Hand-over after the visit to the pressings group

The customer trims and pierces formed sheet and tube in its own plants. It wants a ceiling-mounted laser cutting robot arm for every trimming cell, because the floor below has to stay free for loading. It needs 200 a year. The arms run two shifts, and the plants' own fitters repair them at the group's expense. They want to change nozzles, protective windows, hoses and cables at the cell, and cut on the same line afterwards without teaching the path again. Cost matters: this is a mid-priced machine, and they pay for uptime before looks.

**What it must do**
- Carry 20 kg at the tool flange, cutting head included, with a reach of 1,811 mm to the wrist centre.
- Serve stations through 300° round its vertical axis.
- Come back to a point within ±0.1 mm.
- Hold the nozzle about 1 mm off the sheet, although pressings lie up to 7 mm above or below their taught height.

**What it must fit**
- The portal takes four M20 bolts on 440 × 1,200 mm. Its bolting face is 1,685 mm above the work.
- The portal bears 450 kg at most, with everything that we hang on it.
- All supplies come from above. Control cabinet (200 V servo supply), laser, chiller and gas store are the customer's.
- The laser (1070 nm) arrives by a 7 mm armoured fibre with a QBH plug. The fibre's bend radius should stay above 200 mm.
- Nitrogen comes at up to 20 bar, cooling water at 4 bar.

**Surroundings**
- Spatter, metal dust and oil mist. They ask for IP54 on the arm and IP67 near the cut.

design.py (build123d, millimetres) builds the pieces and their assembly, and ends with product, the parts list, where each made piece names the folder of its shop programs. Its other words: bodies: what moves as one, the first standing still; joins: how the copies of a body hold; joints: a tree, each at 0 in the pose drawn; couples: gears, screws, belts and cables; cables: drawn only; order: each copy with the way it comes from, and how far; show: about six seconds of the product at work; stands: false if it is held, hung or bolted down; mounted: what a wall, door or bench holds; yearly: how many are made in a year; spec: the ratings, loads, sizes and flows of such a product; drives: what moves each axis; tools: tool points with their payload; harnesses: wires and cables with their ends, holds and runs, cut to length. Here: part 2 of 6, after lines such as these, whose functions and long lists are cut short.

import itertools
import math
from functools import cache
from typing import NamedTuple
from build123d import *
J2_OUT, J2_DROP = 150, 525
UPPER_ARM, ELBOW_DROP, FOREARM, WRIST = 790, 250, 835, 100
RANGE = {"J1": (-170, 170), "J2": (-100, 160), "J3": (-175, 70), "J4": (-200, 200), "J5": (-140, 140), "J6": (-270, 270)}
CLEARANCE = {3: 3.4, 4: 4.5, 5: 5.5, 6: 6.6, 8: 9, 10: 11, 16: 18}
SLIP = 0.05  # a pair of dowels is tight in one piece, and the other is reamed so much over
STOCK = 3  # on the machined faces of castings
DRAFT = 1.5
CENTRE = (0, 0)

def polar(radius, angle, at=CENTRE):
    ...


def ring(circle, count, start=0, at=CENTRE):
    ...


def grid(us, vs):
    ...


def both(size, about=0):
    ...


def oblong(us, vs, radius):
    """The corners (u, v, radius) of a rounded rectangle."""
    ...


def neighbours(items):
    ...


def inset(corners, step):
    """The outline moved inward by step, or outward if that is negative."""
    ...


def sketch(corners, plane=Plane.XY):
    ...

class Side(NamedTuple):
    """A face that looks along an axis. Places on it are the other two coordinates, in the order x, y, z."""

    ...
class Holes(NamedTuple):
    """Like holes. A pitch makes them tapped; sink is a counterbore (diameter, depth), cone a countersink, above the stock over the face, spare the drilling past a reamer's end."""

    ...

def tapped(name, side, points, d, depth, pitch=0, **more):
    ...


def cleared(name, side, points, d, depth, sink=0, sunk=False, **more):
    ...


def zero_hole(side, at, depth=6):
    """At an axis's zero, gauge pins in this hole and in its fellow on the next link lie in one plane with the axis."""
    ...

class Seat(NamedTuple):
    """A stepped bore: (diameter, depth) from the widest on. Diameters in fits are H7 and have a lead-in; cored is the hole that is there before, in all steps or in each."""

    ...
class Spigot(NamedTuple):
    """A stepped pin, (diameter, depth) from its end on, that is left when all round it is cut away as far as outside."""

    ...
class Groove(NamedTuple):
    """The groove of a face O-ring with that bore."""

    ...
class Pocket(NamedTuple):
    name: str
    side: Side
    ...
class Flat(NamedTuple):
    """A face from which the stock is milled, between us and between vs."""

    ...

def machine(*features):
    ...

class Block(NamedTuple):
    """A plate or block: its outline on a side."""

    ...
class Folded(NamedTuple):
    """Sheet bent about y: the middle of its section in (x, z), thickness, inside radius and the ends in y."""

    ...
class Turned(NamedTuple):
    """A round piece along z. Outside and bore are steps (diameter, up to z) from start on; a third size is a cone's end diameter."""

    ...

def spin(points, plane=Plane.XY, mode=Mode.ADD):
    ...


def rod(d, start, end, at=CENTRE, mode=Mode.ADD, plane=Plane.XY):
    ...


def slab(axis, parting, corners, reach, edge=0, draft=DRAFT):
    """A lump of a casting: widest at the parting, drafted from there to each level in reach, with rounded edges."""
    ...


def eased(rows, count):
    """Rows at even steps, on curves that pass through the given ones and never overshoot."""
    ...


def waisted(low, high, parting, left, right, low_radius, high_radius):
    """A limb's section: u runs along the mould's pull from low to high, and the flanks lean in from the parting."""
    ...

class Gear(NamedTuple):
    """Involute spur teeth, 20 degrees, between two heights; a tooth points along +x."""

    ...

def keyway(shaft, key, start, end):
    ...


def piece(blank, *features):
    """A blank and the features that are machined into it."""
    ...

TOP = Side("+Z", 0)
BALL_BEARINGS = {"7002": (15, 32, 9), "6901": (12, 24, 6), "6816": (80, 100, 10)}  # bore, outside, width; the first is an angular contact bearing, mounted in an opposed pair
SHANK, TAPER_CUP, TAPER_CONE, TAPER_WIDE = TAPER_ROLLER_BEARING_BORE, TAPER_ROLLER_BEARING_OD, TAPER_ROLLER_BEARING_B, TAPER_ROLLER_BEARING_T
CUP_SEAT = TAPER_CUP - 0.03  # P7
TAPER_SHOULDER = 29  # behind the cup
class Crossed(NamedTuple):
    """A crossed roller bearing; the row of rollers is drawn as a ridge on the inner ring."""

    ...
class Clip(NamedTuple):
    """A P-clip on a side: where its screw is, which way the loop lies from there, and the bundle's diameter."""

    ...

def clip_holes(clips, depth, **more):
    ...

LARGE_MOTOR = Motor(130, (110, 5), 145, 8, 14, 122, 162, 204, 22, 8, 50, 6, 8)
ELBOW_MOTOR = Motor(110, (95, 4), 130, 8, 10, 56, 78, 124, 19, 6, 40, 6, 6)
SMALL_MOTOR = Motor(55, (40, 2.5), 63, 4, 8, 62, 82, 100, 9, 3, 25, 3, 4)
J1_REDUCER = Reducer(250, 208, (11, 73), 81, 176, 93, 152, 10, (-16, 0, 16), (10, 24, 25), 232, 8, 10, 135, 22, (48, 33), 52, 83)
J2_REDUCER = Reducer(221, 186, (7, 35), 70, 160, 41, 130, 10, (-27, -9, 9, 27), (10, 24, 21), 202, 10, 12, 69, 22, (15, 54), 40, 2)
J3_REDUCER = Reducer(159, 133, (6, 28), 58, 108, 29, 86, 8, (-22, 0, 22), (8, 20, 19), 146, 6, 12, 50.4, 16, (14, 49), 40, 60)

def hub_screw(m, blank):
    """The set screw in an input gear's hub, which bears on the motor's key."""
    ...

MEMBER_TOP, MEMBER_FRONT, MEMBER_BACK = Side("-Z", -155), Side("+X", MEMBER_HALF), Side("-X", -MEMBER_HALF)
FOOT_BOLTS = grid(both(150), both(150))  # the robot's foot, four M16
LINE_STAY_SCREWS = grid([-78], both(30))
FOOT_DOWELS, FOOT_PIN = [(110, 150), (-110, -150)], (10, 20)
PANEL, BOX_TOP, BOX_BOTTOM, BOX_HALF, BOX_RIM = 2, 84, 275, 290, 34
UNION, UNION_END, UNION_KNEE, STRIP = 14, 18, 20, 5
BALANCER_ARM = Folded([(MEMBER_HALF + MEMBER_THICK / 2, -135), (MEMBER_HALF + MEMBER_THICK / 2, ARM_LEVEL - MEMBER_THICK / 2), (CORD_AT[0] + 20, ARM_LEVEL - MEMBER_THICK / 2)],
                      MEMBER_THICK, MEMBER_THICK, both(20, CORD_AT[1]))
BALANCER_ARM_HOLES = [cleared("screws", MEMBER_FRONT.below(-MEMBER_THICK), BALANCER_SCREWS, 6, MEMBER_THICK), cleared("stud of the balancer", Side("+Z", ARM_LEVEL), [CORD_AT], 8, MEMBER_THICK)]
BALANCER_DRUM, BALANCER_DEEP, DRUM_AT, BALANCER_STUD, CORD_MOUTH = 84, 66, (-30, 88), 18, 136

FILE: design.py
def make_balancer_arm():
    return piece(BALANCER_ARM, *BALANCER_ARM_HOLES)


def make_balancer():
    """It hangs from a ball swivel in line with its cord, and so leans after the load."""
    with BuildPart() as balancer:
        spin([(0, 0), (BALANCER_DRUM - 20, 0), (BALANCER_DRUM, 12, 8), (BALANCER_DRUM, BALANCER_DEEP, 12), (0, BALANCER_DEEP)], Side("+X", -BALANCER_DEEP / 2).plane(DRUM_AT))
        Turned(-BALANCER_STUD, [(8, 0), (20, 20), (8, 32), (18, CORD_MOUTH - 8), (18, CORD_MOUTH, 10)]).build()
    return balancer.part


CONDUIT, FIBRE = 28, 7  # outside diameters of the process lines
HANGER_DROP, HANGER_TURN = 825, -14
TROUGH_RADIUS, TROUGH_ARC, TROUGH_WALL, HANGER_TOP = 90, 40, 4, -50
TROUGH_FLOOR, TROUGH_RIM, TROUGH_DEEP = 13, 29, 16  # half widths, and the depth between them
HANGER_HOOK = Block(Side("+X", 7), [
    (TROUGH_RIM - 4, 4, 0), (TROUGH_RIM, -2, 0), (TROUGH_RIM, -32, 20), (-8, -32, 4), (-8, HANGER_TOP, 7), (9, HANGER_TOP, 7), (TROUGH_RIM + 8, -28, 20), (TROUGH_RIM + 8, 4, 5)], 14)
HANGER_EYE = Holes("eye of the cord", HANGER_HOOK.side, [(0, HANGER_TOP + 8)], 5, HANGER_HOOK.thick, through=True)


def make_line_hanger():
    """A saddle on a hook: conduit and fibre lie side by side in its arched trough and slide there, and it swings after them on the cord."""
    floor, rim = -TROUGH_RADIUS, -TROUGH_RADIUS - TROUGH_DEEP
    half = [(TROUGH_FLOOR + 2, floor + TROUGH_WALL, 18), (TROUGH_RIM + 6, rim, 1), (TROUGH_RIM, rim, 2), (TROUGH_FLOOR, floor, 14)]
    arch = Pos(0, 0, CONDUIT / 2 + TROUGH_RADIUS)
    with BuildPart() as hanger:
        revolve(Side("+X", 0, arch * Rot(0, -TROUGH_ARC / 2, 0)).sketch(half + [(-y, z, r) for y, z, r in half[::-1]]), Axis(arch.position, (0, 1, 0)), TROUGH_ARC)
        HANGER_HOOK.build()
        machine(HANGER_EYE)
    return hanger.part


# ======================================================================== base

FOOT, FOOT_THICK, BASE_TOP, DECK, BASE_WALL = 343, 24, 250, 26, 9
BASE_CONE = (268, 250)  # at the foot and at the deck
EAR, EAR_REACH = 78, 167
PLATE_FACE = Side("-X", -FOOT / 2)
WINDOW = oblong(both(62), (44, 204), 12)
PLATE_SCREWS = grid(both(73), (44, 124, 204))
TUBE, TUBE_BORE, TUBE_COLLAR = 70, 62, 80
J1_FACE = Side("+Z", BASE_TOP - 3)
BASE_DECK, BASE_FOOT = Side("+Z", BASE_TOP), Side("-Z", 0)
STOP_RADIUS, ZERO_SCREWS, ZERO_THREAD = 140, both(26), 6
STOP_PIN_D, STOP_SOCKET = 24, 45
J1_O_RING = Groove("O-ring under the carrier", J1_FACE, CENTRE, 110)
FOOT_HOLES = Holes("foot bolts", Side("+Z", FOOT_THICK - 2), FOOT_BOLTS, CLEARANCE[16], FOOT_THICK - 2, through=True, sink=(32, 0), above=3)
J1_HUB_HOLES = cleared("carrier bolts", Side("-Z", BASE_TOP - DECK), J1_REDUCER.hub_bolts(), 10, DECK, sink=2)
BASE_CUTS = {
    "foot": [Flat("mounting face", BASE_FOOT, both(180), both(180)), Holes("foot dowels", BASE_FOOT, FOOT_DOWELS, FOOT_PIN[0], 12, reamed=True)],
    "deck": [
        Flat("deck", BASE_DECK, both(130), both(170)),
        Seat("seats of the carrier and the cable tube", BASE_DECK, CENTRE, [(J1_REDUCER.hub_seat, 3), (TUBE_COLLAR + 1, 8), (TUBE, DECK)], (J1_REDUCER.hub_seat, TUBE), cored=TUBE - 2 * STOCK),
        J1_O_RING,
        J1_DOWELS := J1_REDUCER.dowel_holes(J1_FACE),
        Seat("socket of the stop pin", BASE_DECK, (0, -STOP_RADIUS), [(STOP_PIN_D, STOP_SOCKET)], (STOP_PIN_D,)),
        tapped("zero block", BASE_DECK, grid(ZERO_SCREWS, [STOP_RADIUS]), ZERO_THREAD, 16),
        FOOT_HOLES,
    ],
    "inside": [J1_HUB_HOLES],
    "back": [
        Flat("connector face", PLATE_FACE, both(95), (-5, 240), 10),
        Pocket("window", PLATE_FACE, WINDOW, 13),
        tapped("connector plate", PLATE_FACE, PLATE_SCREWS, 5, 10),
        BASE_EARTH := tapped("earth screw", PLATE_FACE, [(0, 14)], 5, 10),
    ],
}


@cache
def base_outside():
    """The base as cast, parted at the foot."""
    with BuildPart() as cast:
        slab("Z", -STOCK, oblong(both(FOOT / 2), both(FOOT / 2), 22), [FOOT_THICK], 4)
        spin([(0, 5), (BASE_CONE[0] + 30, 5), (BASE_CONE[0] + 30, FOOT_THICK - 1), (BASE_CONE[0], FOOT_THICK + 2, 8), (BASE_CONE[1], BASE_TOP + STOCK), (0, BASE_TOP + STOCK)])
        slab("Z", -STOCK, oblong(both(EAR / 2), both(EAR_REACH), 14), [BASE_TOP + STOCK])
        slab("Z", -STOCK, oblong((-FOOT / 2 - 5.8, -60), both(90), 10), [230], 5, 1.05)
    return cast.part


@cache
def base_room():
    with BuildPart() as room:
        spin([(0, -35), (BASE_CONE[0] - 2 * BASE_WALL - 2, -35), (BASE_CONE[0] - 2 * BASE_WALL + 1, -STOCK), (BASE_CONE[1] - 2 * BASE_WALL, BASE_TOP - DECK, 10), (TUBE - 2 * STOCK, BASE_TOP - DECK), (TUBE - 2 * STOCK - 4, BASE_TOP + 30), (0, BASE_TOP + 30)])
        Block(Side("+X", -60), oblong(both(66), (38, 210), 14), FOOT / 2 - 12 - 60).build()
    return room.part


def casting(outside, room, cuts, *more):
    """A casting or moulding: its outside less its core, then the machining of each set-up."""
    with BuildPart() as made:
        add(outside)
        if room:
            add(room, mode=Mode.SUBTRACT)
        machine(*(cut for setup in cuts.values() for cut in setup), *more)
    return made.part


def make_base():
    return casting(base_outside(), base_room(), BASE_CUTS)


TUBE_END = 402
CABLE_TUBE = Turned(BASE_TOP - DECK + 1, [(TUBE + 0.06, J1_FACE.level - 5), (TUBE_COLLAR, J1_FACE.level - 0.1), (TUBE, TUBE_END)], [(TUBE_BORE, TUBE_END)], 1)


def make_cable_tube():
    return piece(CABLE_TUBE)


# J1 and J2 each end on a pin with a buffer. It bears the drive's peak; in a runaway it bends, and is changed
BUFFER_START, BUFFER_BORE = 44, 18
STOP_PIN = Turned(-STOP_SOCKET, [(STOP_PIN_D + 0.06, -1), (STOP_PIN_D, BUFFER_START), (BUFFER_BORE + 0.5, BUFFER_START + 22)], edge=1)
PIN_BUFFER = Turned(BUFFER_START, [(STOP_PIN_D, STOP_PIN.end)], [(BUFFER_BORE, STOP_PIN.end)])
DOG_D, ZERO_FOOT, ZERO_WIDE = 22, 12, 22
ZERO_HALF = [(36, 0, 0), (36, ZERO_FOOT, 2), (DOG_D / 2, ZERO_FOOT, 10), (DOG_D / 2, 42, 1)]
ZERO_BLOCK = Block(Side("+Y", ZERO_WIDE / 2), ZERO_HALF + [(-x, z, radius) for x, z, radius in ZERO_HALF[::-1]], ZERO_WIDE)
ZERO_HOLES = cleared("screws", Side("+Z", ZERO_FOOT), grid(ZERO_SCREWS, [0]), ZERO_THREAD, ZERO_FOOT)


def make_stop_pin():
    return piece(STOP_PIN)


def make_zero_block():
    """The stop dog passes over it; at zero a straight edge lies on the flanks of both."""
    return piece(ZERO_BLOCK, ZERO_HOLES)


CONNECTOR_PLATE = Block(PLATE_FACE.below(-4), oblong(both(81), (32, 216), 8), 4)
PLATE_HOLES = cleared("plate screws", CONNECTOR_PLATE.side, PLATE_SCREWS, 5, CONNECTOR_PLATE.thick)
BATTERY_HEIGHT, BATTERY_SCREWS, BAR_SCREWS = 196, both(50), grid(both(40), [72])
SOCKET_WIDE, SOCKET_OPENING, SOCKET_ROWS, SOCKET_BACK = 43, 35, both(16), 10


class PanelSocket(NamedTuple):
    """A heavy-duty bulkhead housing of the B series: its height on the plate, and the lengths of its cut-out, its screws' pattern and its flange."""

    height: float
    opening: float
    screws: float
    flange: float

    @property
    def holes(self):
        return cleared("screws", Side("+Z", 4), grid(both(self.screws / 2), SOCKET_ROWS), 4, 4)


SIGNAL_SOCKET, POWER_SOCKET = CABINET_SOCKETS = PanelSocket(104, 52, 70, 80), PanelSocket(152, 86, 103, 113)  # sizes 6 B and 16 B: neither cable fits the other's socket
PLATE_CUTOUTS = [
    *(Pocket("socket", CONNECTOR_PLATE.side, oblong(both(s.opening / 2), both(SOCKET_OPENING / 2, s.height), 2), CONNECTOR_PLATE.thick) for s in CABINET_SOCKETS),
    Holes("battery leads", CONNECTOR_PLATE.side, [(0, BATTERY_HEIGHT)], 12, CONNECTOR_PLATE.thick, through=True),
    BAR_HOLES := cleared("cable bar", CONNECTOR_PLATE.side, BAR_SCREWS, 5, CONNECTOR_PLATE.thick),
]
PLATE_THREADS = tapped("sockets and battery box", CONNECTOR_PLATE.side, [(y, z + s.height) for s in CABINET_SOCKETS for y, z in s.holes.points] + grid(BATTERY_SCREWS, [BATTERY_HEIGHT]), 4, CONNECTOR_PLATE.thick, through=True)


def make_connector_plate():
    return piece(CONNECTOR_PLATE, PLATE_HOLES, *PLATE_CUTOUTS, PLATE_THREADS)


def make_socket(s):
    with BuildPart() as socket:
        Block(s.holes.side, oblong(both(s.flange / 2), both(SOCKET_WIDE / 2), 4), 4).build()
        Block(Side("+Z", 28), oblong(both(s.flange / 2 - 10), both(SOCKET_WIDE / 2), 5), 24).build()
        Block(TOP, oblong(both(s.opening / 2 - 0.5), both(SOCKET_OPENING / 2 - 0.5), 2), SOCKET_BACK).build()
        machine(s.holes, Pocket("mouth", Side("+Z", 28), oblong(both(s.opening / 2), both(SOCKET_OPENING / 2), 2), 12))
    return socket.part


BATTERY_HOLES = cleared("screws", Side("+Z", 4), grid(BATTERY_SCREWS, [0]), 4, 4)


def make_battery_box():
    with BuildPart() as box:
        Block(BATTERY_HOLES.side, oblong(both(56), both(12), 4), 4).build()
        Block(Side("+Z", 36), oblong(both(44), both(17), 6), 36).build()
        fillet(box.faces().sort_by(Axis.Z)[-1].edges(), 3)
        machine(BATTERY_HOLES)
    return box.part


ARM_BUNDLE, SHOULDER_BUNDLE, WRIST_BUNDLE, HEAD_BUNDLE = 16, 15, 11, 16
BAR_LEVEL, BAR_END, BAR_THICK = 50, -30, 5
CABLE_BAR = Folded([(PLATE_FACE.level + BAR_THICK / 2, 84), (PLATE_FACE.level + BAR_THICK / 2, BAR_LEVEL), (BAR_END, BAR_LEVEL)], BAR_THICK, BAR_THICK, both(56))
BAR_TOP = Side("+Z", BAR_LEVEL + BAR_THICK / 2)
BAR_CLIPS = [Clip(BAR_TOP, (-44, -38), 90, ARM_BUNDLE), Clip(BAR_TOP, (-44, 42), -90, SHOULDER_BUNDLE)]
BOARD_AT, BOARD_SIZE, BOARD_THICK, BOARD_LIFT = (-134, 0), (48, 110), 1.6, 6
BOARD_SCREWS = grid(both(BOARD_SIZE[0] / 2 - 5), both(BOARD_SIZE[1] / 2 - 5))
BAR_THREADS = [
    tapped("connector plate", PLATE_FACE, BAR_SCREWS, 5, BAR_THICK, through=True),
    tapped("encoder board", BAR_TOP, [(BOARD_AT[0] + u, v) for u, v in BOARD_SCREWS], 3, BAR_THICK, through=True),
    clip_holes(BAR_CLIPS, BAR_THICK, through=True),
]


def make_cable_bar():
    return piece(CABLE_BAR, *BAR_THREADS)


LINE_STAY = Folded([(-90, MEMBER_TOP.level - BAR_THICK / 2), (-16, MEMBER_TOP.level - BAR_THICK / 2), (-16, MEMBER_TOP.level - 48)], BAR_THICK, BAR_THICK, both(42))  # holds fibre and process lines over the axis, on top of the beam
LINE_STAY_HOLES = cleared("screws", MEMBER_TOP.below(-BAR_THICK), LINE_STAY_SCREWS, 6, BAR_THICK)
LINE_STAY_FACE, LINE_STAY_LEVEL = Side("+X", LINE_STAY.path[-1][0] + BAR_THICK / 2), MEMBER_TOP.level - 36
TOP_CLIPS = [Clip(LINE_STAY_FACE, (-26, LINE_STAY_LEVEL), 0, HEAD_BUNDLE), Clip(LINE_STAY_FACE, (24, LINE_STAY_LEVEL), 180, FIBRE)]
LINE_STAY_THREADS = clip_holes(TOP_CLIPS, BAR_THICK, through=True)


def make_line_stay():
    return piece(LINE_STAY, LINE_STAY_HOLES, LINE_STAY_THREADS)


BOARD = Block(Side("+Z", BOARD_THICK), oblong(both(BOARD_SIZE[0] / 2), both(BOARD_SIZE[1] / 2), 2), BOARD_THICK)
ENCODER_PINS = ["+5V", "GND", "BACKUP", "SD{}_P", "SD{}_N", "SCREEN"]  # the screens meet the base through the board's plated holes and steel spacers
LINK_PINS = ["+5V", "+5V", "GND", "GND", *(net.format(axis) for axis in (3, 4, 5, 6, 1, 2) for net in ENCODER_PINS[3:5]), "SCREEN", "SCREEN"]
BOARD_HOLES = Holes("screws", BOARD.side, BOARD_SCREWS, 3.2, BOARD_THICK, through=True)


def make_encoder_board():
    """Fans the cabinet's encoder cable out to the six encoders, and feeds them the backup cells."""
    return piece(BOARD, BOARD_HOLES)


# ======================================================================== J1 drive

J1_HUB_THREADS = tapped("carrier bolts", Side("-Z", 0), J1_REDUCER.hub_bolts(), J1_REDUCER.hub_bolt, 22)
J1_CASE_HOLES = cleared("case bolts", Side("-Z", J1_REDUCER.flange[0]), J1_REDUCER.case_bolts(), J1_REDUCER.case_bolt, J1_REDUCER.flange[1] - J1_REDUCER.flange[0], sink=36)
J1_SLEEVE = Turned(30, [(J1_REDUCER.bore - 0.1, J1_REDUCER.planets - 1), (J1_REDUCER.sun - 0.1, 90.8), (118, 100)], [(TUBE + 4, 97), (86, 100)])
CENTRE_GEAR_SCREWS = ring(106, 6)
J1_SLEEVE_THREADS = tapped("centre gear", Side("+Z", J1_SLEEVE.end), CENTRE_GEAR_SCREWS, 5, J1_SLEEVE.end - J1_SLEEVE.outside[1][1], through=True)
J1_WHEEL, J1_PINION = Gear(2, 80, 0, 16, 0.035), Gear(2, 25, -53, -33, 0.035)  # no weight takes up this axis's backlash, so it is only what the hardening needs
J1_MOTOR_AT = (-(J1_WHEEL.pitch + J1_PINION.pitch) / 2, 0)
J1_GEAR_LEVEL, J1_BEARING_LIFT = J1_FACE.level + J1_SLEEVE.end, 19
CENTRE_GEAR = Turned(-2.5, [(J1_SLEEVE.bore[1][0] - 0.03, 0), (J1_WHEEL.tip, J1_WHEEL.end), (86, J1_BEARING_LIFT), (BALL_BEARINGS["6816"][0] + 0.02, J1_BEARING_LIFT + 9.5)], [(TUBE + 2, J1_BEARING_LIFT + 9.5)])
CENTRE_GEAR_HOLES = cleared("screws", Side("+Z", J1_WHEEL.end), CENTRE_GEAR_SCREWS, 5, J1_WHEEL.end, sunk=True)
J1_PINION_BLANK = Turned(J1_PINION.start, [(J1_PINION.tip, J1_PINION.end), (38, -LARGE_MOTOR.shoulder)], [(LARGE_MOTOR.shaft + 0.02, -LARGE_MOTOR.shoulder)])


def make_j1_sleeve():
    """The reducer's hollow input shaft."""
    return piece(J1_SLEEVE, J1_SLEEVE_THREADS)


def make_centre_gear():
    return piece(CENTRE_GEAR, J1_WHEEL, CENTRE_GEAR_HOLES)


def keyed_gear(blank, gear, key):
    with BuildPart() as wheel:
        blank.build()
        gear.cut()
        keyway(round(blank.bore[0][0]), key, blank.start, blank.end)
    return wheel.part


def make_j1_pinion():
    return keyed_gear(J1_PINION_BLANK, J1_PINION, LARGE_MOTOR.key)


# ======================================================================== turret

TURRET_FACE = Side("-Z", J1_FACE.level + J1_REDUCER.flange[1])
TURRET_PARTING, TABLE = 380, Side("+Z", 390)
J1_MOTOR_FACE = Side("+Z", 400)
J2_AT, J2_WALL, SHOULDER_RADIUS = (J2_OUT, J2_DROP), Side("-Y", -100), 116
J2_MOTOR_FACE = Side("+Y", -36)
SKIRT_FACING = (0, 57, 90, 140, 180, 225, 270)  # the sides of the table, and how far out each lies at each height
SKIRT = [  # z; the distances; the corner radii at the shoulder, at the front's other end, and elsewhere
    (317, (120, 120, 120, 120, 120, 120, 104), (86, 86, 86)), (324, (170, 140, 128, 130, 130, 128, 104.4), (70, 80, 80)), (334, (216, 163, 139, 143, 143, 137, 105), (48, 64, 72)),
    (348, (247, 184, 154, 160, 160, 147, 105.6), (26, 44, 60)), (364, (264, 201, 171, 178, 177, 157, 106.3), (11, 28, 46)), (TURRET_PARTING, (271, 212, 186, 193, 191, 165, 107), (4, 18, 34))]
DOG_AT, DOG_HEIGHT, DOG_SOCKET = (0, STOP_RADIUS), 24, 25
J2_STOP_AT = polar(143.5, 270 - sum(RANGE["J2"]) / 2, J2_AT)  # the upper arm's flanks meet it just past both ends of the range
J2_PIN_D, J2_BUFFER_START, J2_BUFFER_BORE, J2_BUFFER_LONG = 32, 28, 25, 30  # the buffer covers all that the flanks can touch
ARM_RELIEF = [(-180, 364, 11), (-20, 388, 11), (-20, 420, 11), (-180, 420, 11)]  # the table's rear corner stays clear of the upper arm on its stop
LINE_BRACKET_SCREWS, COVER_BRACKET_SCREWS = grid([72], both(13, 12)), grid([234], (-6, 30))
OUTRIGGER_SCREWS = grid((88, 116), [0])
RIM, EYE_BOLTS = Side("+Y", SKIRT[-1][1][2] - 2), grid((-60, 80), [TURRET_PARTING - 3])
J2_CASE_HOLES = cleared("case bolts", J2_MOTOR_FACE, J2_REDUCER.case_bolts(J2_AT), J2_REDUCER.case_bolt, J2_MOTOR_FACE.level - J2_WALL.level, sink=22, above=8)
J1_MOTOR_O_RING = Groove("O-ring under the J1 motor", J1_MOTOR_FACE, J1_MOTOR_AT, 118)
J2_MOTOR_O_RING = Groove("O-ring under the J2 motor", J2_MOTOR_FACE, J2_AT, 118)
GEAR_ROOM, GEAR_ROOF = 196, J1_GEAR_LEVEL + J1_BEARING_LIFT
J1_SEAL = (TUBE, 90, 10)
J1_GREASE = tapped("grease in and out", TABLE, [(22, 72), (-22, -68)], 10, TABLE.level - GEAR_ROOF, 1, through=True)
J2_SEAT_DEEP = 37
J2_GREASE = tapped("grease in and out", J2_MOTOR_FACE, ring(160, 2, 90, J2_AT), 10, J2_MOTOR_FACE.level - J2_WALL.level - J2_SEAT_DEEP, 1, through=True)
CENTRE_BEARING_SEAT = BALL_BEARINGS["6816"][1] + 0.04  # for retaining compound
TURRET_CUTS = {
    "J1 face": [
        Flat("reducer face", TURRET_FACE, (-135, 160), (-135, 166)),
        Seat("gear room, with the seats of reducer, bearing and seal", TURRET_FACE, CENTRE,
             [(J1_REDUCER.case_seat, 9), (GEAR_ROOM, GEAR_ROOF - STOCK - 1 - TURRET_FACE.level), (GEAR_ROOM - 1, GEAR_ROOF - TURRET_FACE.level), (CENTRE_BEARING_SEAT, GEAR_ROOF + 10 - TURRET_FACE.level), (J1_SEAL[1], GEAR_ROOF + 21 - TURRET_FACE.level), (TUBE + 3, 80)],
             (J1_REDUCER.case_seat, CENTRE_BEARING_SEAT, J1_SEAL[1]), cored=(*[GEAR_ROOM - 2 * STOCK] * 2, *[TUBE - 6] * 3, TUBE - 10)),
        tapped("case bolts", TURRET_FACE, J1_REDUCER.case_bolts(), J1_REDUCER.case_bolt, 16),
        Seat("socket of the stop dog", TURRET_FACE, DOG_AT, [(DOG_D, DOG_SOCKET)], (DOG_D,)),
        tapped("stop dog", TURRET_FACE.below(DOG_SOCKET), [DOG_AT], 8, 13),
    ],
    "table": [
        Seat("motor seat and pinion room", J1_MOTOR_FACE, J1_MOTOR_AT, [(184, 0), (LARGE_MOTOR.pilot[0], 6), (58, 66)], (LARGE_MOTOR.pilot[0],), above=STOCK + 1, cored=(88, 88, 0)),
        J1_MOTOR_O_RING,
        tapped("J1 motor", J1_MOTOR_FACE, LARGE_MOTOR.bolts(J1_MOTOR_AT), LARGE_MOTOR.bolt, 16),
    ],
    "J2 face": [
        Flat("reducer face", J2_WALL, (20, 280), (396, 650), 8),
        Seat("reducer seat", J2_WALL, J2_AT, [(J2_REDUCER.case_seat, J2_SEAT_DEEP), (130, 50), (LARGE_MOTOR.pilot[0], 72)], (J2_REDUCER.case_seat, LARGE_MOTOR.pilot[0]), cored=(120, 100, 100)),
        Seat("socket of the stop pin", J2_WALL, J2_STOP_AT, [(J2_PIN_D + 10, 0), (J2_PIN_D, STOP_SOCKET)], (J2_PIN_D,), above=20),
        Pocket("relief for the upper arm", Side("-Y", -75), ARM_RELIEF, 0, above=58),
    ],
    "J2 motor": [
        Flat("rim at the gate", RIM, (-110, 130), (360, 400), 9),
        tapped("eye bolts", RIM, EYE_BOLTS, 12, 21),
        Seat("motor seat", J2_MOTOR_FACE, J2_AT, [(176, 0)], above=8, cored=LARGE_MOTOR.pilot[0]),
        J2_MOTOR_O_RING,
        tapped("J2 motor", J2_MOTOR_FACE, LARGE_MOTOR.bolts(J2_AT), LARGE_MOTOR.bolt, 16),
        J2_CASE_HOLES,
        J2_GREASE,
    ],
}
TABLE_THREADS = [
    tapped("brackets and outrigger", TABLE, LINE_BRACKET_SCREWS + COVER_BRACKET_SCREWS + [(v, -u) for u, v in OUTRIGGER_SCREWS], 6, 10),
]
TURRET_ZERO = zero_hole(Side("+X", J2_OUT + SHOULDER_RADIUS), (-85, J2_DROP), 5)


def skirt_outline(distances, radii):
    """The corners where the table's sides meet."""
    corners = []
    for k, ((a, p), (b, q), _) in enumerate(neighbours(list(zip(map(math.radians, SKIRT_FACING), distances)))):
        corners.append(((p * math.sin(b) - q * math.sin(a)) / math.sin(b - a), (q * math.cos(a) - p * math.cos(b)) / math.sin(b - a), radii[min(k, 2)]))
    return corners


@cache
def turret_outside():
    """The turret as cast, parted at the table's rim."""
    bottom, top, lean = TURRET_FACE.level - STOCK, J2_DROP + SHOULDER_RADIUS, 4
    with BuildPart() as cast:
        loft([sketch(skirt_outline(*row[1:]), Plane.XY.offset(row[0])) for row in SKIRT])
        slab("Z", TURRET_PARTING, skirt_outline(*SKIRT[-1][1:]), [TABLE.level], 1)
        spin([(0, bottom), (252, bottom), (264, TURRET_PARTING), (263, TABLE.level, 4), (0, TABLE.level)])
        spin([(0, bottom), (42, bottom), (52, TURRET_PARTING), (0, TURRET_PARTING)], TOP.plane(DOG_AT))
        for x, z in EYE_BOLTS:
            slab("Z", TURRET_PARTING, oblong(both(16, x), (140, RIM.level + STOCK), 4), [z - 14, TABLE.level - 1], 3)
        slab("Z", TURRET_PARTING, oblong(both(69, J1_MOTOR_AT[0]), both(69), 20), [J1_MOTOR_FACE.level + STOCK])
        spin([(0, TURRET_PARTING), (91, TURRET_PARTING), (88, J1_MOTOR_FACE.level - 2, 3), (0, J1_MOTOR_FACE.level - 2)])
        with BuildPart():
            Block(Side("+Y", 0), [(J2_OUT - SHOULDER_RADIUS - lean, TURRET_PARTING, 0), (J2_OUT + SHOULDER_RADIUS + lean, TURRET_PARTING, 0),
                                  (J2_OUT + SHOULDER_RADIUS - 3, top, SHOULDER_RADIUS - 1), (J2_OUT - SHOULDER_RADIUS + 3, top, SHOULDER_RADIUS - 1)], 120).build()
            extrude(Side("-X", 0).sketch([(-106.5, TURRET_PARTING, 0), (-29, TURRET_PARTING, 0), (-33.5, top + 1, 0), (-102, top + 1, 0)]), 300, (1, 0, 0), mode=Mode.INTERSECT)
    return cast.part


@cache
def gear_room_core():
    """The rooms of the centre gear and the pinion, with their prints."""
    bottom, room = TURRET_FACE.level - 35, GEAR_ROOM - 2 * STOCK
    with BuildPart() as core:
        spin([(0, bottom), (room - 4, bottom), (room, TURRET_FACE.level), (room, GEAR_ROOF - STOCK, 6), (TUBE - 6, GEAR_ROOF - STOCK), (TUBE - 6, TURRET_PARTING), (TUBE - 10, 425), (0, 425)])
        spin([(0, 356), (88, 356, 8), (92, J1_MOTOR_FACE.level + STOCK), (89, 430), (0, 430)], TOP.plane(J1_MOTOR_AT))
    return core.part


TABLE_POCKET = [(104, -40, 8), (212, -40, 8), (212, 60, 20), (70, 152, 20), (-45, 152, 20), (-110, 108, 8), (-110, 86, 8), (-60, 86, 20), (-25, 107, 20), (45, 107, 20), (104, 45, 20)]
NOSE_POCKET = [(110, -40, 8), (212, -40, 8), (212, 48, 20), (140, 92, 12), (110, 50, 20)]
UPRIGHT_POCKET = [(116, 348, 8), (210, 348, 24), (252, 384, 12), (252, 450, 6), (210, 414, 40), (150, 398, 60), (104, 408, 6), (104, 378, 8)]


@cache
def turret_room():
    """The gear room, the J2 bore, and the pockets that keep the walls even."""
    seat = J2_REDUCER.pilot - 2 * STOCK
    with BuildPart() as cores:
        add(gear_room_core())
        spin([(0, -115), (seat, -115), (seat, -66, 4), (124, -66), (124, -53, 4), (104, -53), (104, -20), (0, -20)], Side("+Y", 0).plane(J2_AT))
        Block(TABLE, TABLE_POCKET, 22).build()
        Block(TABLE, NOSE_POCKET, 42).build()
        Block(Side("+Y", -27), UPRIGHT_POCKET, 57).build()
    return cores.part


def make_turret():
    return casting(turret_outside(), turret_room(), TURRET_CUTS, *TABLE_THREADS, J1_GREASE, TURRET_ZERO)


STOP_DOG = Turned(-DOG_SOCKET, [(DOG_D - 0.03, DOG_HEIGHT)], [(CLEARANCE[8], DOG_HEIGHT - 8.5), (14, DOG_HEIGHT)])


def make_stop_dog():
    return piece(STOP_DOG)


J2_STOP_PIN = Turned(-STOP_SOCKET, [(J2_PIN_D + 0.06, -1), (J2_PIN_D, J2_BUFFER_START), (J2_BUFFER_BORE + 0.5, J2_BUFFER_START + J2_BUFFER_LONG)], edge=1)
J2_BUFFER = Turned(J2_BUFFER_START, [(J2_PIN_D, J2_STOP_PIN.end)], [(J2_BUFFER_BORE, J2_STOP_PIN.end)])


def make_j2_stop_pin():
    return piece(J2_STOP_PIN)


COVER_WALL, COVER_RIM, COVER_NOSE = 3, TABLE.level + 1, 270
COVER_FRONT = Side("+X", 0, Pos(COVER_NOSE, 0, COVER_RIM) * Rot(0, -DRAFT, 0))
COVER_SCREWS = [(26, 62), (0, 109)]
BRACKET_LEG = [COVER_FRONT.point((0, z), COVER_WALL + STRIP / 2 + 0.1) for z in (STRIP / 2, 120)]
COVER_BRACKET = Folded([(222, TABLE.level + STRIP / 2), (BRACKET_LEG[0].X, TABLE.level + STRIP / 2), (BRACKET_LEG[1].X, BRACKET_LEG[1].Z)], STRIP, STRIP, (-20, 42))
COVER_BRACKET_HOLES = cleared("screws", TABLE.below(-STRIP), COVER_BRACKET_SCREWS, 6, STRIP)
COVER_BRACKET_THREADS = tapped("shoulder cover", COVER_FRONT.below(COVER_WALL + 0.1), COVER_SCREWS, 5, STRIP, through=True)


def make_cover_bracket():
    return piece(COVER_BRACKET, COVER_BRACKET_HOLES, COVER_BRACKET_THREADS)


MAST_X, MAST_TOP = 48, 640
LINE_BRACKET = Folded([(82, TABLE.level + STRIP / 2), (MAST_X, TABLE.level + STRIP / 2), (MAST_X, MAST_TOP - STRIP / 2), (82, MAST_TOP - STRIP / 2)], STRIP, STRIP, (-24, 52))
LINE_BRACKET_HOLES = cleared("screws", TABLE.below(-STRIP), LINE_BRACKET_SCREWS, 6, STRIP)
MAST = Side("-X", MAST_X - STRIP / 2)
MAST_CLIPS = [Clip(MAST, (16, 600), 180, CONDUIT), Clip(MAST, (18, 510), 0, SHOULDER_BUNDLE)]
MAST_SCREW = [(70, 14)]
LINE_BRACKET_THREADS = [clip_holes(MAST_CLIPS, STRIP, through=True), tapped("shoulder cover", Side("+Z", MAST_TOP), MAST_SCREW, 5, STRIP, through=True)]


def make_line_bracket():
    return piece(LINE_BRACKET, LINE_BRACKET_HOLES, *LINE_BRACKET_THREADS)


OUTRIGGER_KNEE, OUTRIGGER_SLOPE = (138, TABLE.level + STRIP / 2), 25
OUTRIGGER = Folded([(76, OUTRIGGER_KNEE[1]), OUTRIGGER_KNEE, polar(46, -OUTRIGGER_SLOPE, OUTRIGGER_KNEE)], STRIP, STRIP, (-12, 26))
OUTRIGGER_HOLES = cleared("screws", TABLE.below(-STRIP), OUTRIGGER_SCREWS, 6, STRIP)
OUTRIGGER_CLIP = Clip(Side("+Z", STRIP / 2, Pos(OUTRIGGER_KNEE[0], 0, OUTRIGGER_KNEE[1]) * Rot(0, OUTRIGGER_SLOPE, 0)), (32, 1), 90, ARM_BUNDLE)
OUTRIGGER_THREAD = clip_holes([OUTRIGGER_CLIP], STRIP, through=True)


def make_outrigger():
    """Leads the arm's harness across the one sector that the upper arm never sweeps."""
    return piece(OUTRIGGER, OUTRIGGER_HOLES, OUTRIGGER_THREAD)


COVER_ROWS = [  # y; x of the front at the rim, and its lean; z of the nose and its radius; z of the tail
    (-30, COVER_NOSE, DRAFT, 640, 116, 650), (70, COVER_NOSE, DRAFT, 628, 120, 657), (180, 260, 8, 592, 108, 666), (230, 252, 12, 570, 100, 670)]
COVER_BACK, BACK_LEAN, COVER_EDGE, COVER_PULL = -124, 6, -28, 35  # the mould opens so many degrees from z toward y, and so frees the dome
DOME, DOME_TOP, CREASE, GATE_FLAT = 640, (40, 224, 520), 5, 0.6
COVER_HOLES = cleared("front screws", COVER_FRONT, COVER_SCREWS, 5, COVER_WALL)
COVER_TOP_HOLE = cleared("top screw", Side("+Z", MAST_TOP + COVER_WALL), MAST_SCREW, 5, COVER_WALL)

def cover_skin(wall):
    """The cover's skin, that far under its outside; it runs on past the rim."""
    def section(y, front, lean, nose, radius, tail):
        low, slope, back = COVER_RIM - 20, math.tan(math.radians(lean)), math.tan(math.radians(BACK_LEAN))
        corners = [(front + 20 * slope, low, 12), (front - (nose - COVER_RIM) * slope, nose, radius), (COVER_BACK + (tail - low) * back, tail, 52), (COVER_BACK, low, 12)]
        return Side("+Y", y).sketch(inset(corners, wall))

    with BuildPart() as skin:
        loft([section(*row) for row in eased(COVER_ROWS, 16)])
        with Locations(Vector(DOME_TOP) - Vector(0, DOME, 0)):
            Sphere(DOME - wall, mode=Mode.INTERSECT)
        fillet(skin.faces().filter_by(GeomType.SPHERE)[0].edges(), CREASE - wall)
    return skin.part


@cache
def cover_rim():
    """What lies beyond the rim, which follows the table's front and the upright, and on the side lifts toward the tail."""
    lifted = Side("+Y", 250, Pos(0, 72, COVER_RIM) * Rot(8, 0, 0))
    with BuildPart() as beyond:
        Block(Side("+Y", 500), oblong((-200, 340), (100, COVER_RIM), 0), 800).build()
        Block(Side("+Y", COVER_EDGE), oblong((-200, 340), (100, 900), 0), 300 + COVER_EDGE).build()
        Block(lifted, [(-200, -60, 0), (340, -60, 0), (340, 0, 0), (170, 0, 40), (70, 44, 60), (-200, 54, 0)], 400).build()
    return beyond.part


@cache
def cover_outside():
    """What the mould's cavity forms."""
    with BuildPart() as cover:
        add(cover_skin(0))
        add(cover_rim(), mode=Mode.SUBTRACT)
        spin([(0, 0), (12, 0), (36, 8), (0, 8)], COVER_TOP_HOLE.side.plane(MAST_SCREW[0]), Mode.SUBTRACT)
        pull = Rot(-COVER_PULL, 0, 0)
        split(bisect_by=Plane(pull * up((pull.inverse() * cover.part).bounding_box().max.Z - GATE_FLAT)), keep=Keep.BOTTOM)  # for the gate
    return cover.part


@cache
def cover_room():
    """What the mould's core forms: the inside and the openings."""
    with BuildPart() as room:
        add(cover_skin(COVER_WALL))
        spin([(0, 0), (14, 0, 2), (38, 8), (0, 8)], Side("+Z", MAST_TOP).plane(MAST_SCREW[0]), Mode.SUBTRACT)
        Block(Side("-X", COVER_BACK - 5), [(-50, 370, 0), (166, 370, 0), (160, 612, 16), (-50, 612, 0)], 50).build()  # opening for the J1 motor
        Block(Side("+Z", 680), [(-3, -50, 0), (53, -50, 0), (47, 45, 16), (3, 45, 16)], 60).build()  # slot for the process lines
    return room.part


def make_shoulder_cover():
    return casting(cover_outside(), cover_room(), {}, COVER_HOLES, COVER_TOP_HOLE)


# ======================================================================== J2 and J3 drives


def reducer_holes(r):
    """The tapped holes in a solid reducer's case, and the counterbored ones in its carrier."""
    return (tapped("case bolts", Side("+Z", r.flange[1]), r.case_bolts(), r.case_bolt, r.flange[1] - r.flange[0], through=True),
            cleared("carrier bolts", Side("+Z", r.length), r.hub_bolts(), r.hub_bolt, r.length, sink=r.hub_bolt + 4))


J2_CASE_THREADS, J2_HUB_HOLES = reducer_holes(J2_REDUCER)
J3_CASE_THREADS, J3_HUB_HOLES = reducer_holes(J3_REDUCER)
J2_INPUT = Turned(-97, [(J2_REDUCER.sun - 0.1, -86), (24, -57), (J2_REDUCER.bore - 1, -25), (44, -LARGE_MOTOR.shoulder)])
J3_INPUT = Turned(-78, [(J3_REDUCER.sun - 0.1, -66), (18, -46), (40, -ELBOW_MOTOR.shoulder)])
J2_HUB_SCREW, J3_HUB_SCREW = hub_screw(LARGE_MOTOR, J2_INPUT), hub_screw(ELBOW_MOTOR, J3_INPUT)

# ======================================================================== upper arm

J2_OUTPUT = Side("+Y", J2_WALL.level - J2_REDUCER.flange[1])
J3_OUTPUT = Side("+Y", -65)
J3_AT = (0, UPPER_ARM)
J2_HUB_FACE, J3_HUB_FACE = Side("-Y", -208), Side("-Y", -132)
HUB_FLOOR = 21
ARM_ROWS = [  # z; y of the outer and the inner face; half the width; edge radius
    (10, -176, -128, 99, 20), (80, -192, -124, 93, 20), (160, -186, -116, 87, 19), (205, -180, -108, 86, 19), (260, -173, -86, 84, 18), (330, -164, -78, 78, 17), (400, -156, -82, 73, 16),
    (480, -149, -92, 69, 15), (620, -141, -90, 68, 15), (700, -135, -78, 71, 16), (780, -114, -70, 75, 17)]
ARM_ROOM_ROWS = [  # the same for the room inside
    (20, -188, -140, 34, 10), (90, -184, -134, 62, 12), (160, -179, -124, 78, 12), (205, -173, -116, 79, 12), (260, -166, -94, 77, 11), (330, -157, -85, 71, 10), (400, -149, -89, 66, 9),
    (480, -142, -99, 62, 8), (620, -134, -97, 61, 8), (700, -127, -87, 57, 9), (775, -118, -88, 22, 9)]
J2_HUB = [(0, J2_OUTPUT.level + 11), (204, J2_OUTPUT.level + 11), (212, -172, 22), (84, J2_HUB_FACE.level - STOCK), (0, J2_HUB_FACE.level - STOCK - 1)]
J3_HUB = [(0, J3_OUTPUT.level + 10), (158, J3_OUTPUT.level + 10), (162, -112, 16), (66, J3_HUB_FACE.level - STOCK), (0, J3_HUB_FACE.level - STOCK - 1)]
CORE_FACE, CORE_AT, CORE_HOLE = Side("+Y", -93), (0, 560), 30
ROOT_WALL = [(0, -110), (320, -110), (240, -143, 30), (164, -165, 20), (0, -165)]  # the room keeps out of this, behind the J2 carrier's face, bolts and O-ring
LUG_HALF, LUG_RADIUS = 15, 107  # the lug of the J3 stop
ARM_GLAND, HUB_CORE = 32, 24
ARM_CUTS = {
    "inner side": [
        Seat("J2 carrier seat", J2_OUTPUT.below(-4), CENTRE, [(J2_REDUCER.outside + 9, 0), (J2_REDUCER.hub_seat, 4)], (J2_REDUCER.hub_seat,), above=11),
        Seat("J3 carrier seat", J3_OUTPUT.below(-3), J3_AT, [(J3_REDUCER.outside + 13, 0), (J3_REDUCER.hub_seat, 3)], (J3_REDUCER.hub_seat,), above=6),
        Seat("seat of the core plug", CORE_FACE, CORE_AT, [(CORE_HOLE + 10, 0), (CORE_HOLE, 9)], above=5, cored=CORE_HOLE - 2 * STOCK),
        J2_O_RING := Groove("O-ring round the bolts of the J2 carrier", J2_OUTPUT, CENTRE, 146),
        J3_O_RING := Groove("O-ring round the bolts of the J3 carrier", J3_OUTPUT, J3_AT, 98),
    ],
    "outer side": [
        Seat("J2 gland face", J2_HUB_FACE, CENTRE, [(110, 0)], above=6, cored=HUB_CORE),
        Seat("J3 gland face", J3_HUB_FACE, J3_AT, [(90, 0)], above=6, cored=HUB_CORE),
    ],
}
ARM_CUTS["jig"] = [  # it locates in the carriers' seats
    J2_DOWELS := J2_REDUCER.dowel_holes(Side("+Z", 0, J2_OUTPUT.place()))._replace(spare=0),
    J3_DOWELS := J3_REDUCER.dowel_holes(Side("+Z", 0, J3_OUTPUT.place(J3_AT)))._replace(spare=0),
    tapped("J2 carrier", J2_OUTPUT, J2_REDUCER.hub_bolts(), J2_REDUCER.hub_bolt, 17),
    tapped("J3 carrier", J3_OUTPUT, J3_REDUCER.hub_bolts(J3_AT), J3_REDUCER.hub_bolt, 15),
    tapped("J2 gland", J2_HUB_FACE, [CENTRE], ARM_GLAND, 10, 1.5, through=True),
    tapped("J3 gland", J3_HUB_FACE, [J3_AT], ARM_GLAND, 13, 1.5, through=True),
]
ARM_ZEROS = [zero_hole(Side("+X", 104), (-146, 0)), zero_hole(Side("-X", -80), (-85, UPPER_ARM))]


def arm_loft(rows):
    loft([sketch(waisted(-half, half, 0, outer, inner, radius, radius), Plane.XY.offset(z)) for z, outer, inner, half, radius in eased(rows, 15)])


@cache
def arm_outside():
    """The upper arm as cast, parted through both axes."""
    with BuildPart() as cast:
        arm_loft(ARM_ROWS)
        slab("X", 0, oblong((-86, -46), both(13, UPPER_ARM - LUG_RADIUS), 4), both(LUG_HALF))
        for hub, at in ((J2_HUB, CENTRE), (J3_HUB, J3_AT)):
            with BuildPart():
                spin(hub, Side("+Y", 0).plane(at))
                ridge = hub[0][1] - 2
                extrude(sketch([(-120, ridge - 2.5, 0), (0, ridge, 0), (120, ridge - 2.5, 0), (120, -220, 0), (-120, -220, 0)], Plane.XY.offset(at[1] - 120)), 240, (0, 0, 1), mode=Mode.INTERSECT)
    return cast.part


@cache
def arm_room():
    """The way of the harness from hub to hub, with the core's prints."""
    with BuildPart() as core:
        arm_loft(ARM_ROOM_ROWS)
        spin(ROOT_WALL, Side("+Y", 0).plane(), Mode.SUBTRACT)
        for at, face, floor, d in ((CENTRE, J2_HUB_FACE, J2_OUTPUT, 90), (J3_AT, J3_HUB_FACE, J3_OUTPUT, 64)):
            low, high = floor.level - HUB_FLOOR, face.level + 10
            spin([(0, low), (d, low, 8), (d, high, 20), (HUB_CORE, high), (HUB_CORE, face.level - 30), (0, face.level - 34)], Side("+Y", 0).plane(at))
        spin([(0, -125), (CORE_HOLE - 2 * STOCK, -125), (CORE_HOLE - 2 * STOCK, -60), (0, -55)], Side("+Y", 0).plane(CORE_AT))
    return core.part


def make_upper_arm():
    return casting(arm_outside(), arm_room(), ARM_CUTS, *ARM_ZEROS)


CORE_PLUG = Turned(-8, [(CORE_HOLE + 0.4, 0), (CORE_HOLE + 6, 2)])


# ======================================================================== elbow

J3_WALL, J3_MOTOR_FACE = Side("-Y", J3_OUTPUT.level + J3_REDUCER.flange[1]), Side("+Y", 72)
J4_AT, J3_BARREL, GEAR_CASE = (0, ELBOW_DROP), 168, 176
J4_FRONT, J4_BACK, J4_PILOT = Side("+X", 60), Side("-X", -62), 4
J4_BEARING, J4_INNER_CIRCLE, J4_OUTER_CIRCLE = Crossed(80, 165, 22, 124, 8.8), 97, 148
J4_LEAN = 140
IN_ELBOW = Pos(0, *J4_AT) * Rot(-J4_LEAN, 0, 0)  # z of this frame runs out along the hypoid pinion
J4_PINION_AT, J4_BOSS = (20.5, -26), 88
J4_WHEEL, SMALL_PINION = Gear(1, 56, 2.5, 12.5), Gear(1, 25, -26, -14)
J4_CENTRES = (J4_WHEEL.pitch + SMALL_PINION.pitch) / 2
J4_MOTOR_AT = polar(J4_CENTRES, 220, J4_PINION_AT)
J4_BOX = oblong(both(56), (-90, 14), 12)
J4_BOX_SCREWS = grid(both(47), (-81, 5))
J4_SPIGOT, J4_SPIGOT_LENGTH = 43, 20
SPINDLE, PASSAGE = 60, 50
J4_FRONT_SEAL, J4_REAR_SEAL = (110, 130, 8), (SPINDLE, 80, 8)
REAR_OPENING, REAR_CAP_SCREWS = 136, ring(152, 6, 30)  # the ring gear goes in here
ELBOW_ROWS = [  # z; x of the back and the front; y of the reducer's and the motor's side; edge radius at the back and the front
    (-58, -30, 50, -32, 66, 14, 20), (-28, -50, 98, -44, 70, 14, 16), (10, -58, 122, -49, 71, 14, 12), (60, -58, 130, -49, 71, 14, 12), (110, -58, 127, -48, 68, 14, 12),
    (132, -57, 118, -43, 64, 14, 14), (148, -56, 90, -39, 60, 14, 18), (162, -55, 62, -36, 57, 14, 20), (175, -54, 56, -38, 57, 14, 22), (195, -52, 54, -47, 59, 14, 22), (215, -50, 52, -55, 60, 14, 22)]
OPENING = [(-22, -34, 14), (58, -34, 14), (58, 96, 40), (46, 138, 16), (-22, 138, 16)]  # it holds the harness's slack, and goes over the J3 bore right through the neck
TUNNEL = [(-21, 78, 6), (56, 78, 6), (56, 98, 20), (45, 137, 16), (-21, 137, 16)]
TUNNEL_VAULT = oblong((-20, 43), (100, 158), 16)  # it cores out the neck under the gear case
ELBOW_CLIP = Clip(Side("+X", 131), (-33, 88), 90, ARM_BUNDLE)
J3_CASE_HOLES = cleared("case bolts", J3_MOTOR_FACE, J3_REDUCER.case_bolts(), J3_REDUCER.case_bolt, J3_MOTOR_FACE.level - J3_WALL.level, sink=70)
J3_MOTOR_O_RING = Groove("O-ring under the J3 motor", J3_MOTOR_FACE, CENTRE, 100)
ELBOW_GREASE = tapped("grease plugs", Side("+X", 78), [(6, 20), (30, -19)], 10, 24, 1, through=True, sink=(16, 0), above=7)
J3_STOP_FACE, J3_OVERRUN, J3_STOP_PIN = Side("-Y", -43), 2, (10, 24)
J3_STOP_TURN, J3_STOP_HALF = sum(RANGE["J3"]) / 2 + 90, 180 - (RANGE["J3"][1] - RANGE["J3"][0]) / 2 - J3_OVERRUN  # the middle and the half of the sector that the upper arm's lug never enters
J3_STOP_SCREWS, J3_STOP_DOWELS = (-26, 0, 26), (-13, 13)
ELBOW_ZEROS = [zero_hole(Side("-X", -84), (-22, 0), 3), zero_hole(Side("+Z", ELBOW_DROP + 87), (30, 0))]
ELBOW_CUTS = {
    "front": [
        Seat("seats of the bearing and the front seal", J4_FRONT.below(-J4_PILOT), J4_AT, [(GEAR_CASE + 4, 0), (J4_BEARING.outside + 0.04, J4_PILOT), (J4_FRONT_SEAL[1], J4_PILOT + J4_FRONT_SEAL[2] + 1), (122, 20)],
             (J4_BEARING.outside + 0.04, J4_FRONT_SEAL[1]), above=STOCK + 1, cored=112),
        tapped("J4 bearing", J4_FRONT, ring(J4_OUTER_CIRCLE, 10, 0, J4_AT), 5, 12),
        Pocket("face of the harness clip", ELBOW_CLIP.side, oblong((-58, -8), (64, 126), 10), 0, above=STOCK + 1),
        clip_holes([ELBOW_CLIP], 10),
    ],
    "back": [
        Seat("cap face and opening", J4_BACK, J4_AT, [(GEAR_CASE, 0), (REAR_OPENING, 16)], (REAR_OPENING,), above=STOCK + 1, cored=126),
        tapped("rear cap", J4_BACK, [(y, z + ELBOW_DROP) for y, z in REAR_CAP_SCREWS], 4, 10),
    ],
    "reducer side": [
        Seat("face of the J3 stop", J3_STOP_FACE, CENTRE, [(256, 0)], above=7, cored=120),
        Seat("reducer seat", J3_WALL, CENTRE, [(176, 0), (J3_REDUCER.case_seat, 32)], (J3_REDUCER.case_seat,), above=STOCK + 3, cored=120),
        tapped("J3 stop", J3_STOP_FACE, [polar(LUG_RADIUS, J3_STOP_TURN + angle) for angle in J3_STOP_SCREWS], 8, 14),
        Holes("dowels of the J3 stop", J3_STOP_FACE, [polar(LUG_RADIUS, J3_STOP_TURN + angle) for angle in J3_STOP_DOWELS], J3_STOP_PIN[0], J3_STOP_PIN[1] / 2, reamed=True),
    ],
    "motor side": [
        Seat("motor seat", J3_MOTOR_FACE, CENTRE, [(176, 0), (ELBOW_MOTOR.pilot[0], 6)], (ELBOW_MOTOR.pilot[0],), above=STOCK + 3, cored=88),
        J3_MOTOR_O_RING,
        tapped("J3 motor", J3_MOTOR_FACE, ELBOW_MOTOR.bolts(), ELBOW_MOTOR.bolt, 18),
        J3_CASE_HOLES,
    ],
    "slant": [
        Pocket("face of the pinion housing", Side("+Z", J4_BOSS, IN_ELBOW), oblong(both(62), (-106, 19), 10.5), 0, above=62),
        Seat("seat of the pinion housing", Side("+Z", J4_BOSS, IN_ELBOW), J4_PINION_AT, [(J4_SPIGOT, J4_SPIGOT_LENGTH + 2), (28, 44)], (J4_SPIGOT,)),
        tapped("pinion housing", Side("+Z", J4_BOSS, IN_ELBOW), J4_BOX_SCREWS, 5, 11),
    ],
}


@cache
def elbow_outside():
    """The elbow housing as cast, parted through the J3 axis."""
    near, far = J3_WALL.level - STOCK, J3_MOTOR_FACE.level + STOCK
    slanted = [(*tuple(Side("+Z", z, IN_ELBOW).point((0, y)))[1:], 5) for y, z in ((18, -10), (18, J4_BOSS + 4), (-94, J4_BOSS + 4), (-87, -10))]
    with BuildPart() as cast:
        with BuildPart():
            spin([(0, near - 3), (J3_BARREL, near - 3), (J3_BARREL, far + 3), (0, far + 3)], Side("+Y", 0).plane())
            extrude(sketch([(-90, near, 0), (0, near - 2, 0), (90, near, 0), (90, far, 0), (0, far + 2, 0), (-90, far, 0)], Plane.XY.offset(-90)), 180, (0, 0, 1), mode=Mode.INTERSECT)
        loft([sketch(waisted(back, front, 0, near_side, far_side, *radii), Plane.XY.offset(z)) for z, back, front, near_side, far_side, *radii in eased(ELBOW_ROWS, 22)])
        slab("X", 0, oblong((-45, -19), (77, 113), 8), [ELBOW_CLIP.side.level + STOCK])
        spin([(0, J4_BACK.level - STOCK), (GEAR_CASE - 4, J4_BACK.level - STOCK, 10), (GEAR_CASE, 0), (GEAR_CASE - 3, J4_FRONT.level + J4_PILOT + STOCK, 2), (0, J4_FRONT.level + J4_PILOT + STOCK)], Side("+X", 0).plane(J4_AT))
        slab("X", 0, slanted, both(58), 4)
    return cast.part


@cache
def elbow_rooms():
    """The cores of the J3 bore, the gear room with its sump, and the cable opening."""
    seat = J3_REDUCER.pilot - 2 * STOCK
    with BuildPart() as cores:
        spin([(0, -72), (seat, -62), (seat, -8), (120, -8), (120, 56, 10), (88, 56), (88, 104), (0, 110)], Side("+Y", 0).plane())
        spin([(0, -92), (126, -92), (130, J4_BACK.level), (130, -52), (140, -48, 4), (140, 20), (137, 30), (137, 47, 2), (116, 47), (116, J4_FRONT.level), (112, 92), (0, 92)], Side("+X", 0).plane(J4_AT))
        Block(Side("+X", 40, IN_ELBOW), oblong((-76, -30), (20, 68), 12), 78).build()
        with BuildPart():
            slab("X", 0, OPENING, [160])
            slab("X", 0, TUNNEL, [-90])
            slab("X", 0, TUNNEL_VAULT, (-90, 42))
            rod(J3_BARREL - 1, -60, 100, mode=Mode.SUBTRACT, plane=Side("+Y", 0).plane())
    return cores.part


def make_elbow_housing():
    return casting(elbow_outside(), elbow_rooms(), ELBOW_CUTS, ELBOW_GREASE, *ELBOW_ZEROS)


LUG_BUFFER, BUFFER_STUD = (20, 8), 10  # diameter and height; length of its M6 stud


def stop_edge(radius):
    """An edge of the J3 stop: an arc between the faces that carry the buffers."""
    half = J3_STOP_HALF - math.degrees(math.asin((LUG_HALF + LUG_BUFFER[1]) / radius))
    return [(*polar(radius, -half), 1), (radius / math.cos(math.radians(half)), 0, radius - 3), (*polar(radius, half), 1)]


J3_STOP = Block(Side("+Z", 20), stop_edge(LUG_RADIUS + 15) + stop_edge(LUG_RADIUS - 17)[::-1], 20)
J3_STOP_HOLES = cleared("screws", J3_STOP.side, [polar(LUG_RADIUS, angle) for angle in J3_STOP_SCREWS], 8, J3_STOP.thick, sink=8.5)
J3_STOP_REAMED = Holes("dowels", Side("-Z", 0), [polar(LUG_RADIUS, angle) for angle in J3_STOP_DOWELS], J3_STOP_PIN[0] + SLIP, J3_STOP_PIN[1] / 2 + 0.5, reamed=True)  # blind, so that they stay in
BUFFER_THREADS = [tapped("buffer", Side(normal, -way * (LUG_HALF + LUG_BUFFER[1]), Rot(0, 0, way * J3_STOP_HALF)), [(LUG_RADIUS - 3, J3_STOP.thick / 2 + 1)], 6, BUFFER_STUD + 1) for normal, way in (("+Y", 1), ("-Y", -1))]


def make_j3_stop():
    return piece(J3_STOP, J3_STOP_HOLES, J3_STOP_REAMED, *BUFFER_THREADS)


PLATE, J4_HOUSING_THICK = 12, 24
J4_HOUSING = Block(Side("+Z", J4_BOSS + J4_HOUSING_THICK), J4_BOX, J4_HOUSING_THICK + J4_SPIGOT_LENGTH)
J4_SPIGOT_END = J4_BOSS - J4_SPIGOT_LENGTH
J4_BEARINGS, J4_BETWEEN, J4_WHEEL_ROOM = J4_SPIGOT_END - 1, 6, 16  # the back of the first cone; the wall between the cups
J4_WHEEL_LEVEL = J4_BEARINGS + 2 * TAPER_WIDE + J4_BETWEEN
J4_DOWELS, J4_PIN = [(-47, -20), (36, -74)], (4, 12)
J4_HOUSING_CUTS = {
    "gear side": [
        Seat("wheel room and bearing seat", J4_HOUSING.side, J4_PINION_AT,
             [(J4_WHEEL.tip + 4, J4_WHEEL_ROOM), (CUP_SEAT, J4_HOUSING.side.level - J4_WHEEL_LEVEL + TAPER_WIDE), (TAPER_SHOULDER, J4_HOUSING.side.level - J4_BEARINGS - TAPER_WIDE + 1)], (CUP_SEAT,)),
        Seat("pinion room", J4_HOUSING.side, J4_MOTOR_AT, [(SMALL_PINION.tip + 4, 21)]),
        cleared("screws", J4_HOUSING.side, J4_BOX_SCREWS, 5, J4_HOUSING_THICK),
        Holes("dowels", J4_HOUSING.side, J4_DOWELS, J4_PIN[0], J4_PIN[1] / 2, reamed=True),
    ],
    "spigot side": [
        Spigot("spigot", Side("-Z", J4_SPIGOT_END), J4_PINION_AT, [(J4_SPIGOT - 0.04, J4_SPIGOT_LENGTH)], 204),
        Seat("bearing seat", Side("-Z", J4_SPIGOT_END), J4_PINION_AT, [(CUP_SEAT, J4_BEARINGS + TAPER_WIDE - J4_SPIGOT_END)], (CUP_SEAT,), cored=0),
    ],
}


def milled(blank, cuts):
    return piece(blank, *(cut for setup in cuts.values() for cut in setup))


def make_j4_pinion_housing():
    return milled(J4_HOUSING, J4_HOUSING_CUTS)


J4_PLATE = Block(J4_HOUSING.side.below(-PLATE), J4_BOX, PLATE)
J4_PLATE_HOLES = cleared("screws", J4_PLATE.side, J4_BOX_SCREWS, 5, PLATE, sink=5.5)
J4_COVER_SCREWS = grid((-68, -32), [J4_PLATE.side.level - PLATE / 2])


def motor_seat(side, at):
    return [Seat("motor seat", side, at, [(SMALL_MOTOR.pilot[0], 3), (SMALL_PINION.tip + 2, PLATE)], (SMALL_MOTOR.pilot[0],)), tapped("motor", side, SMALL_MOTOR.bolts(at), SMALL_MOTOR.bolt, PLATE, through=True)]


J4_PLATE_CUTS = {
    "motor side": [*motor_seat(J4_PLATE.side, J4_MOTOR_AT), J4_PLATE_HOLES, Holes("dowels", J4_PLATE.side, J4_DOWELS, J4_PIN[0] + SLIP, PLATE, through=True, reamed=True)],
    "gear side": [Seat("room for the wheel's screw", J4_HOUSING.side.flipped(), J4_PINION_AT, [(24, 6.5)])],
}
J4_COVER_THREADS = [tapped("motor cover", Side(normal, way * J4_BOX[1][0]), J4_COVER_SCREWS, 4, 8) for normal, way in (("+X", 1), ("-X", -1))]


def make_j4_motor_plate():
    with BuildPart() as plate:
        add(milled(J4_PLATE, J4_PLATE_CUTS))
        machine(*J4_COVER_THREADS)
    return plate.part


IN_GUARD = Rot(90, 0, 0)  # y of this frame runs along the elbow's neck, and -z out to the motors' side
GUARD_HALF, GUARD_WEB, GUARD_FACET, GUARD_ROOT, GUARD_ENDS = J4_BOX[1][0] + PANEL / 2, -209, 22, -182, (124, 222)
GUARD = Folded([(way * x, z) for way in (1, -1) for x, z in ((GUARD_HALF, GUARD_ROOT), (GUARD_HALF, GUARD_WEB + GUARD_FACET), (GUARD_HALF - GUARD_FACET, GUARD_WEB))[::way]], PANEL, PANEL, GUARD_ENDS)
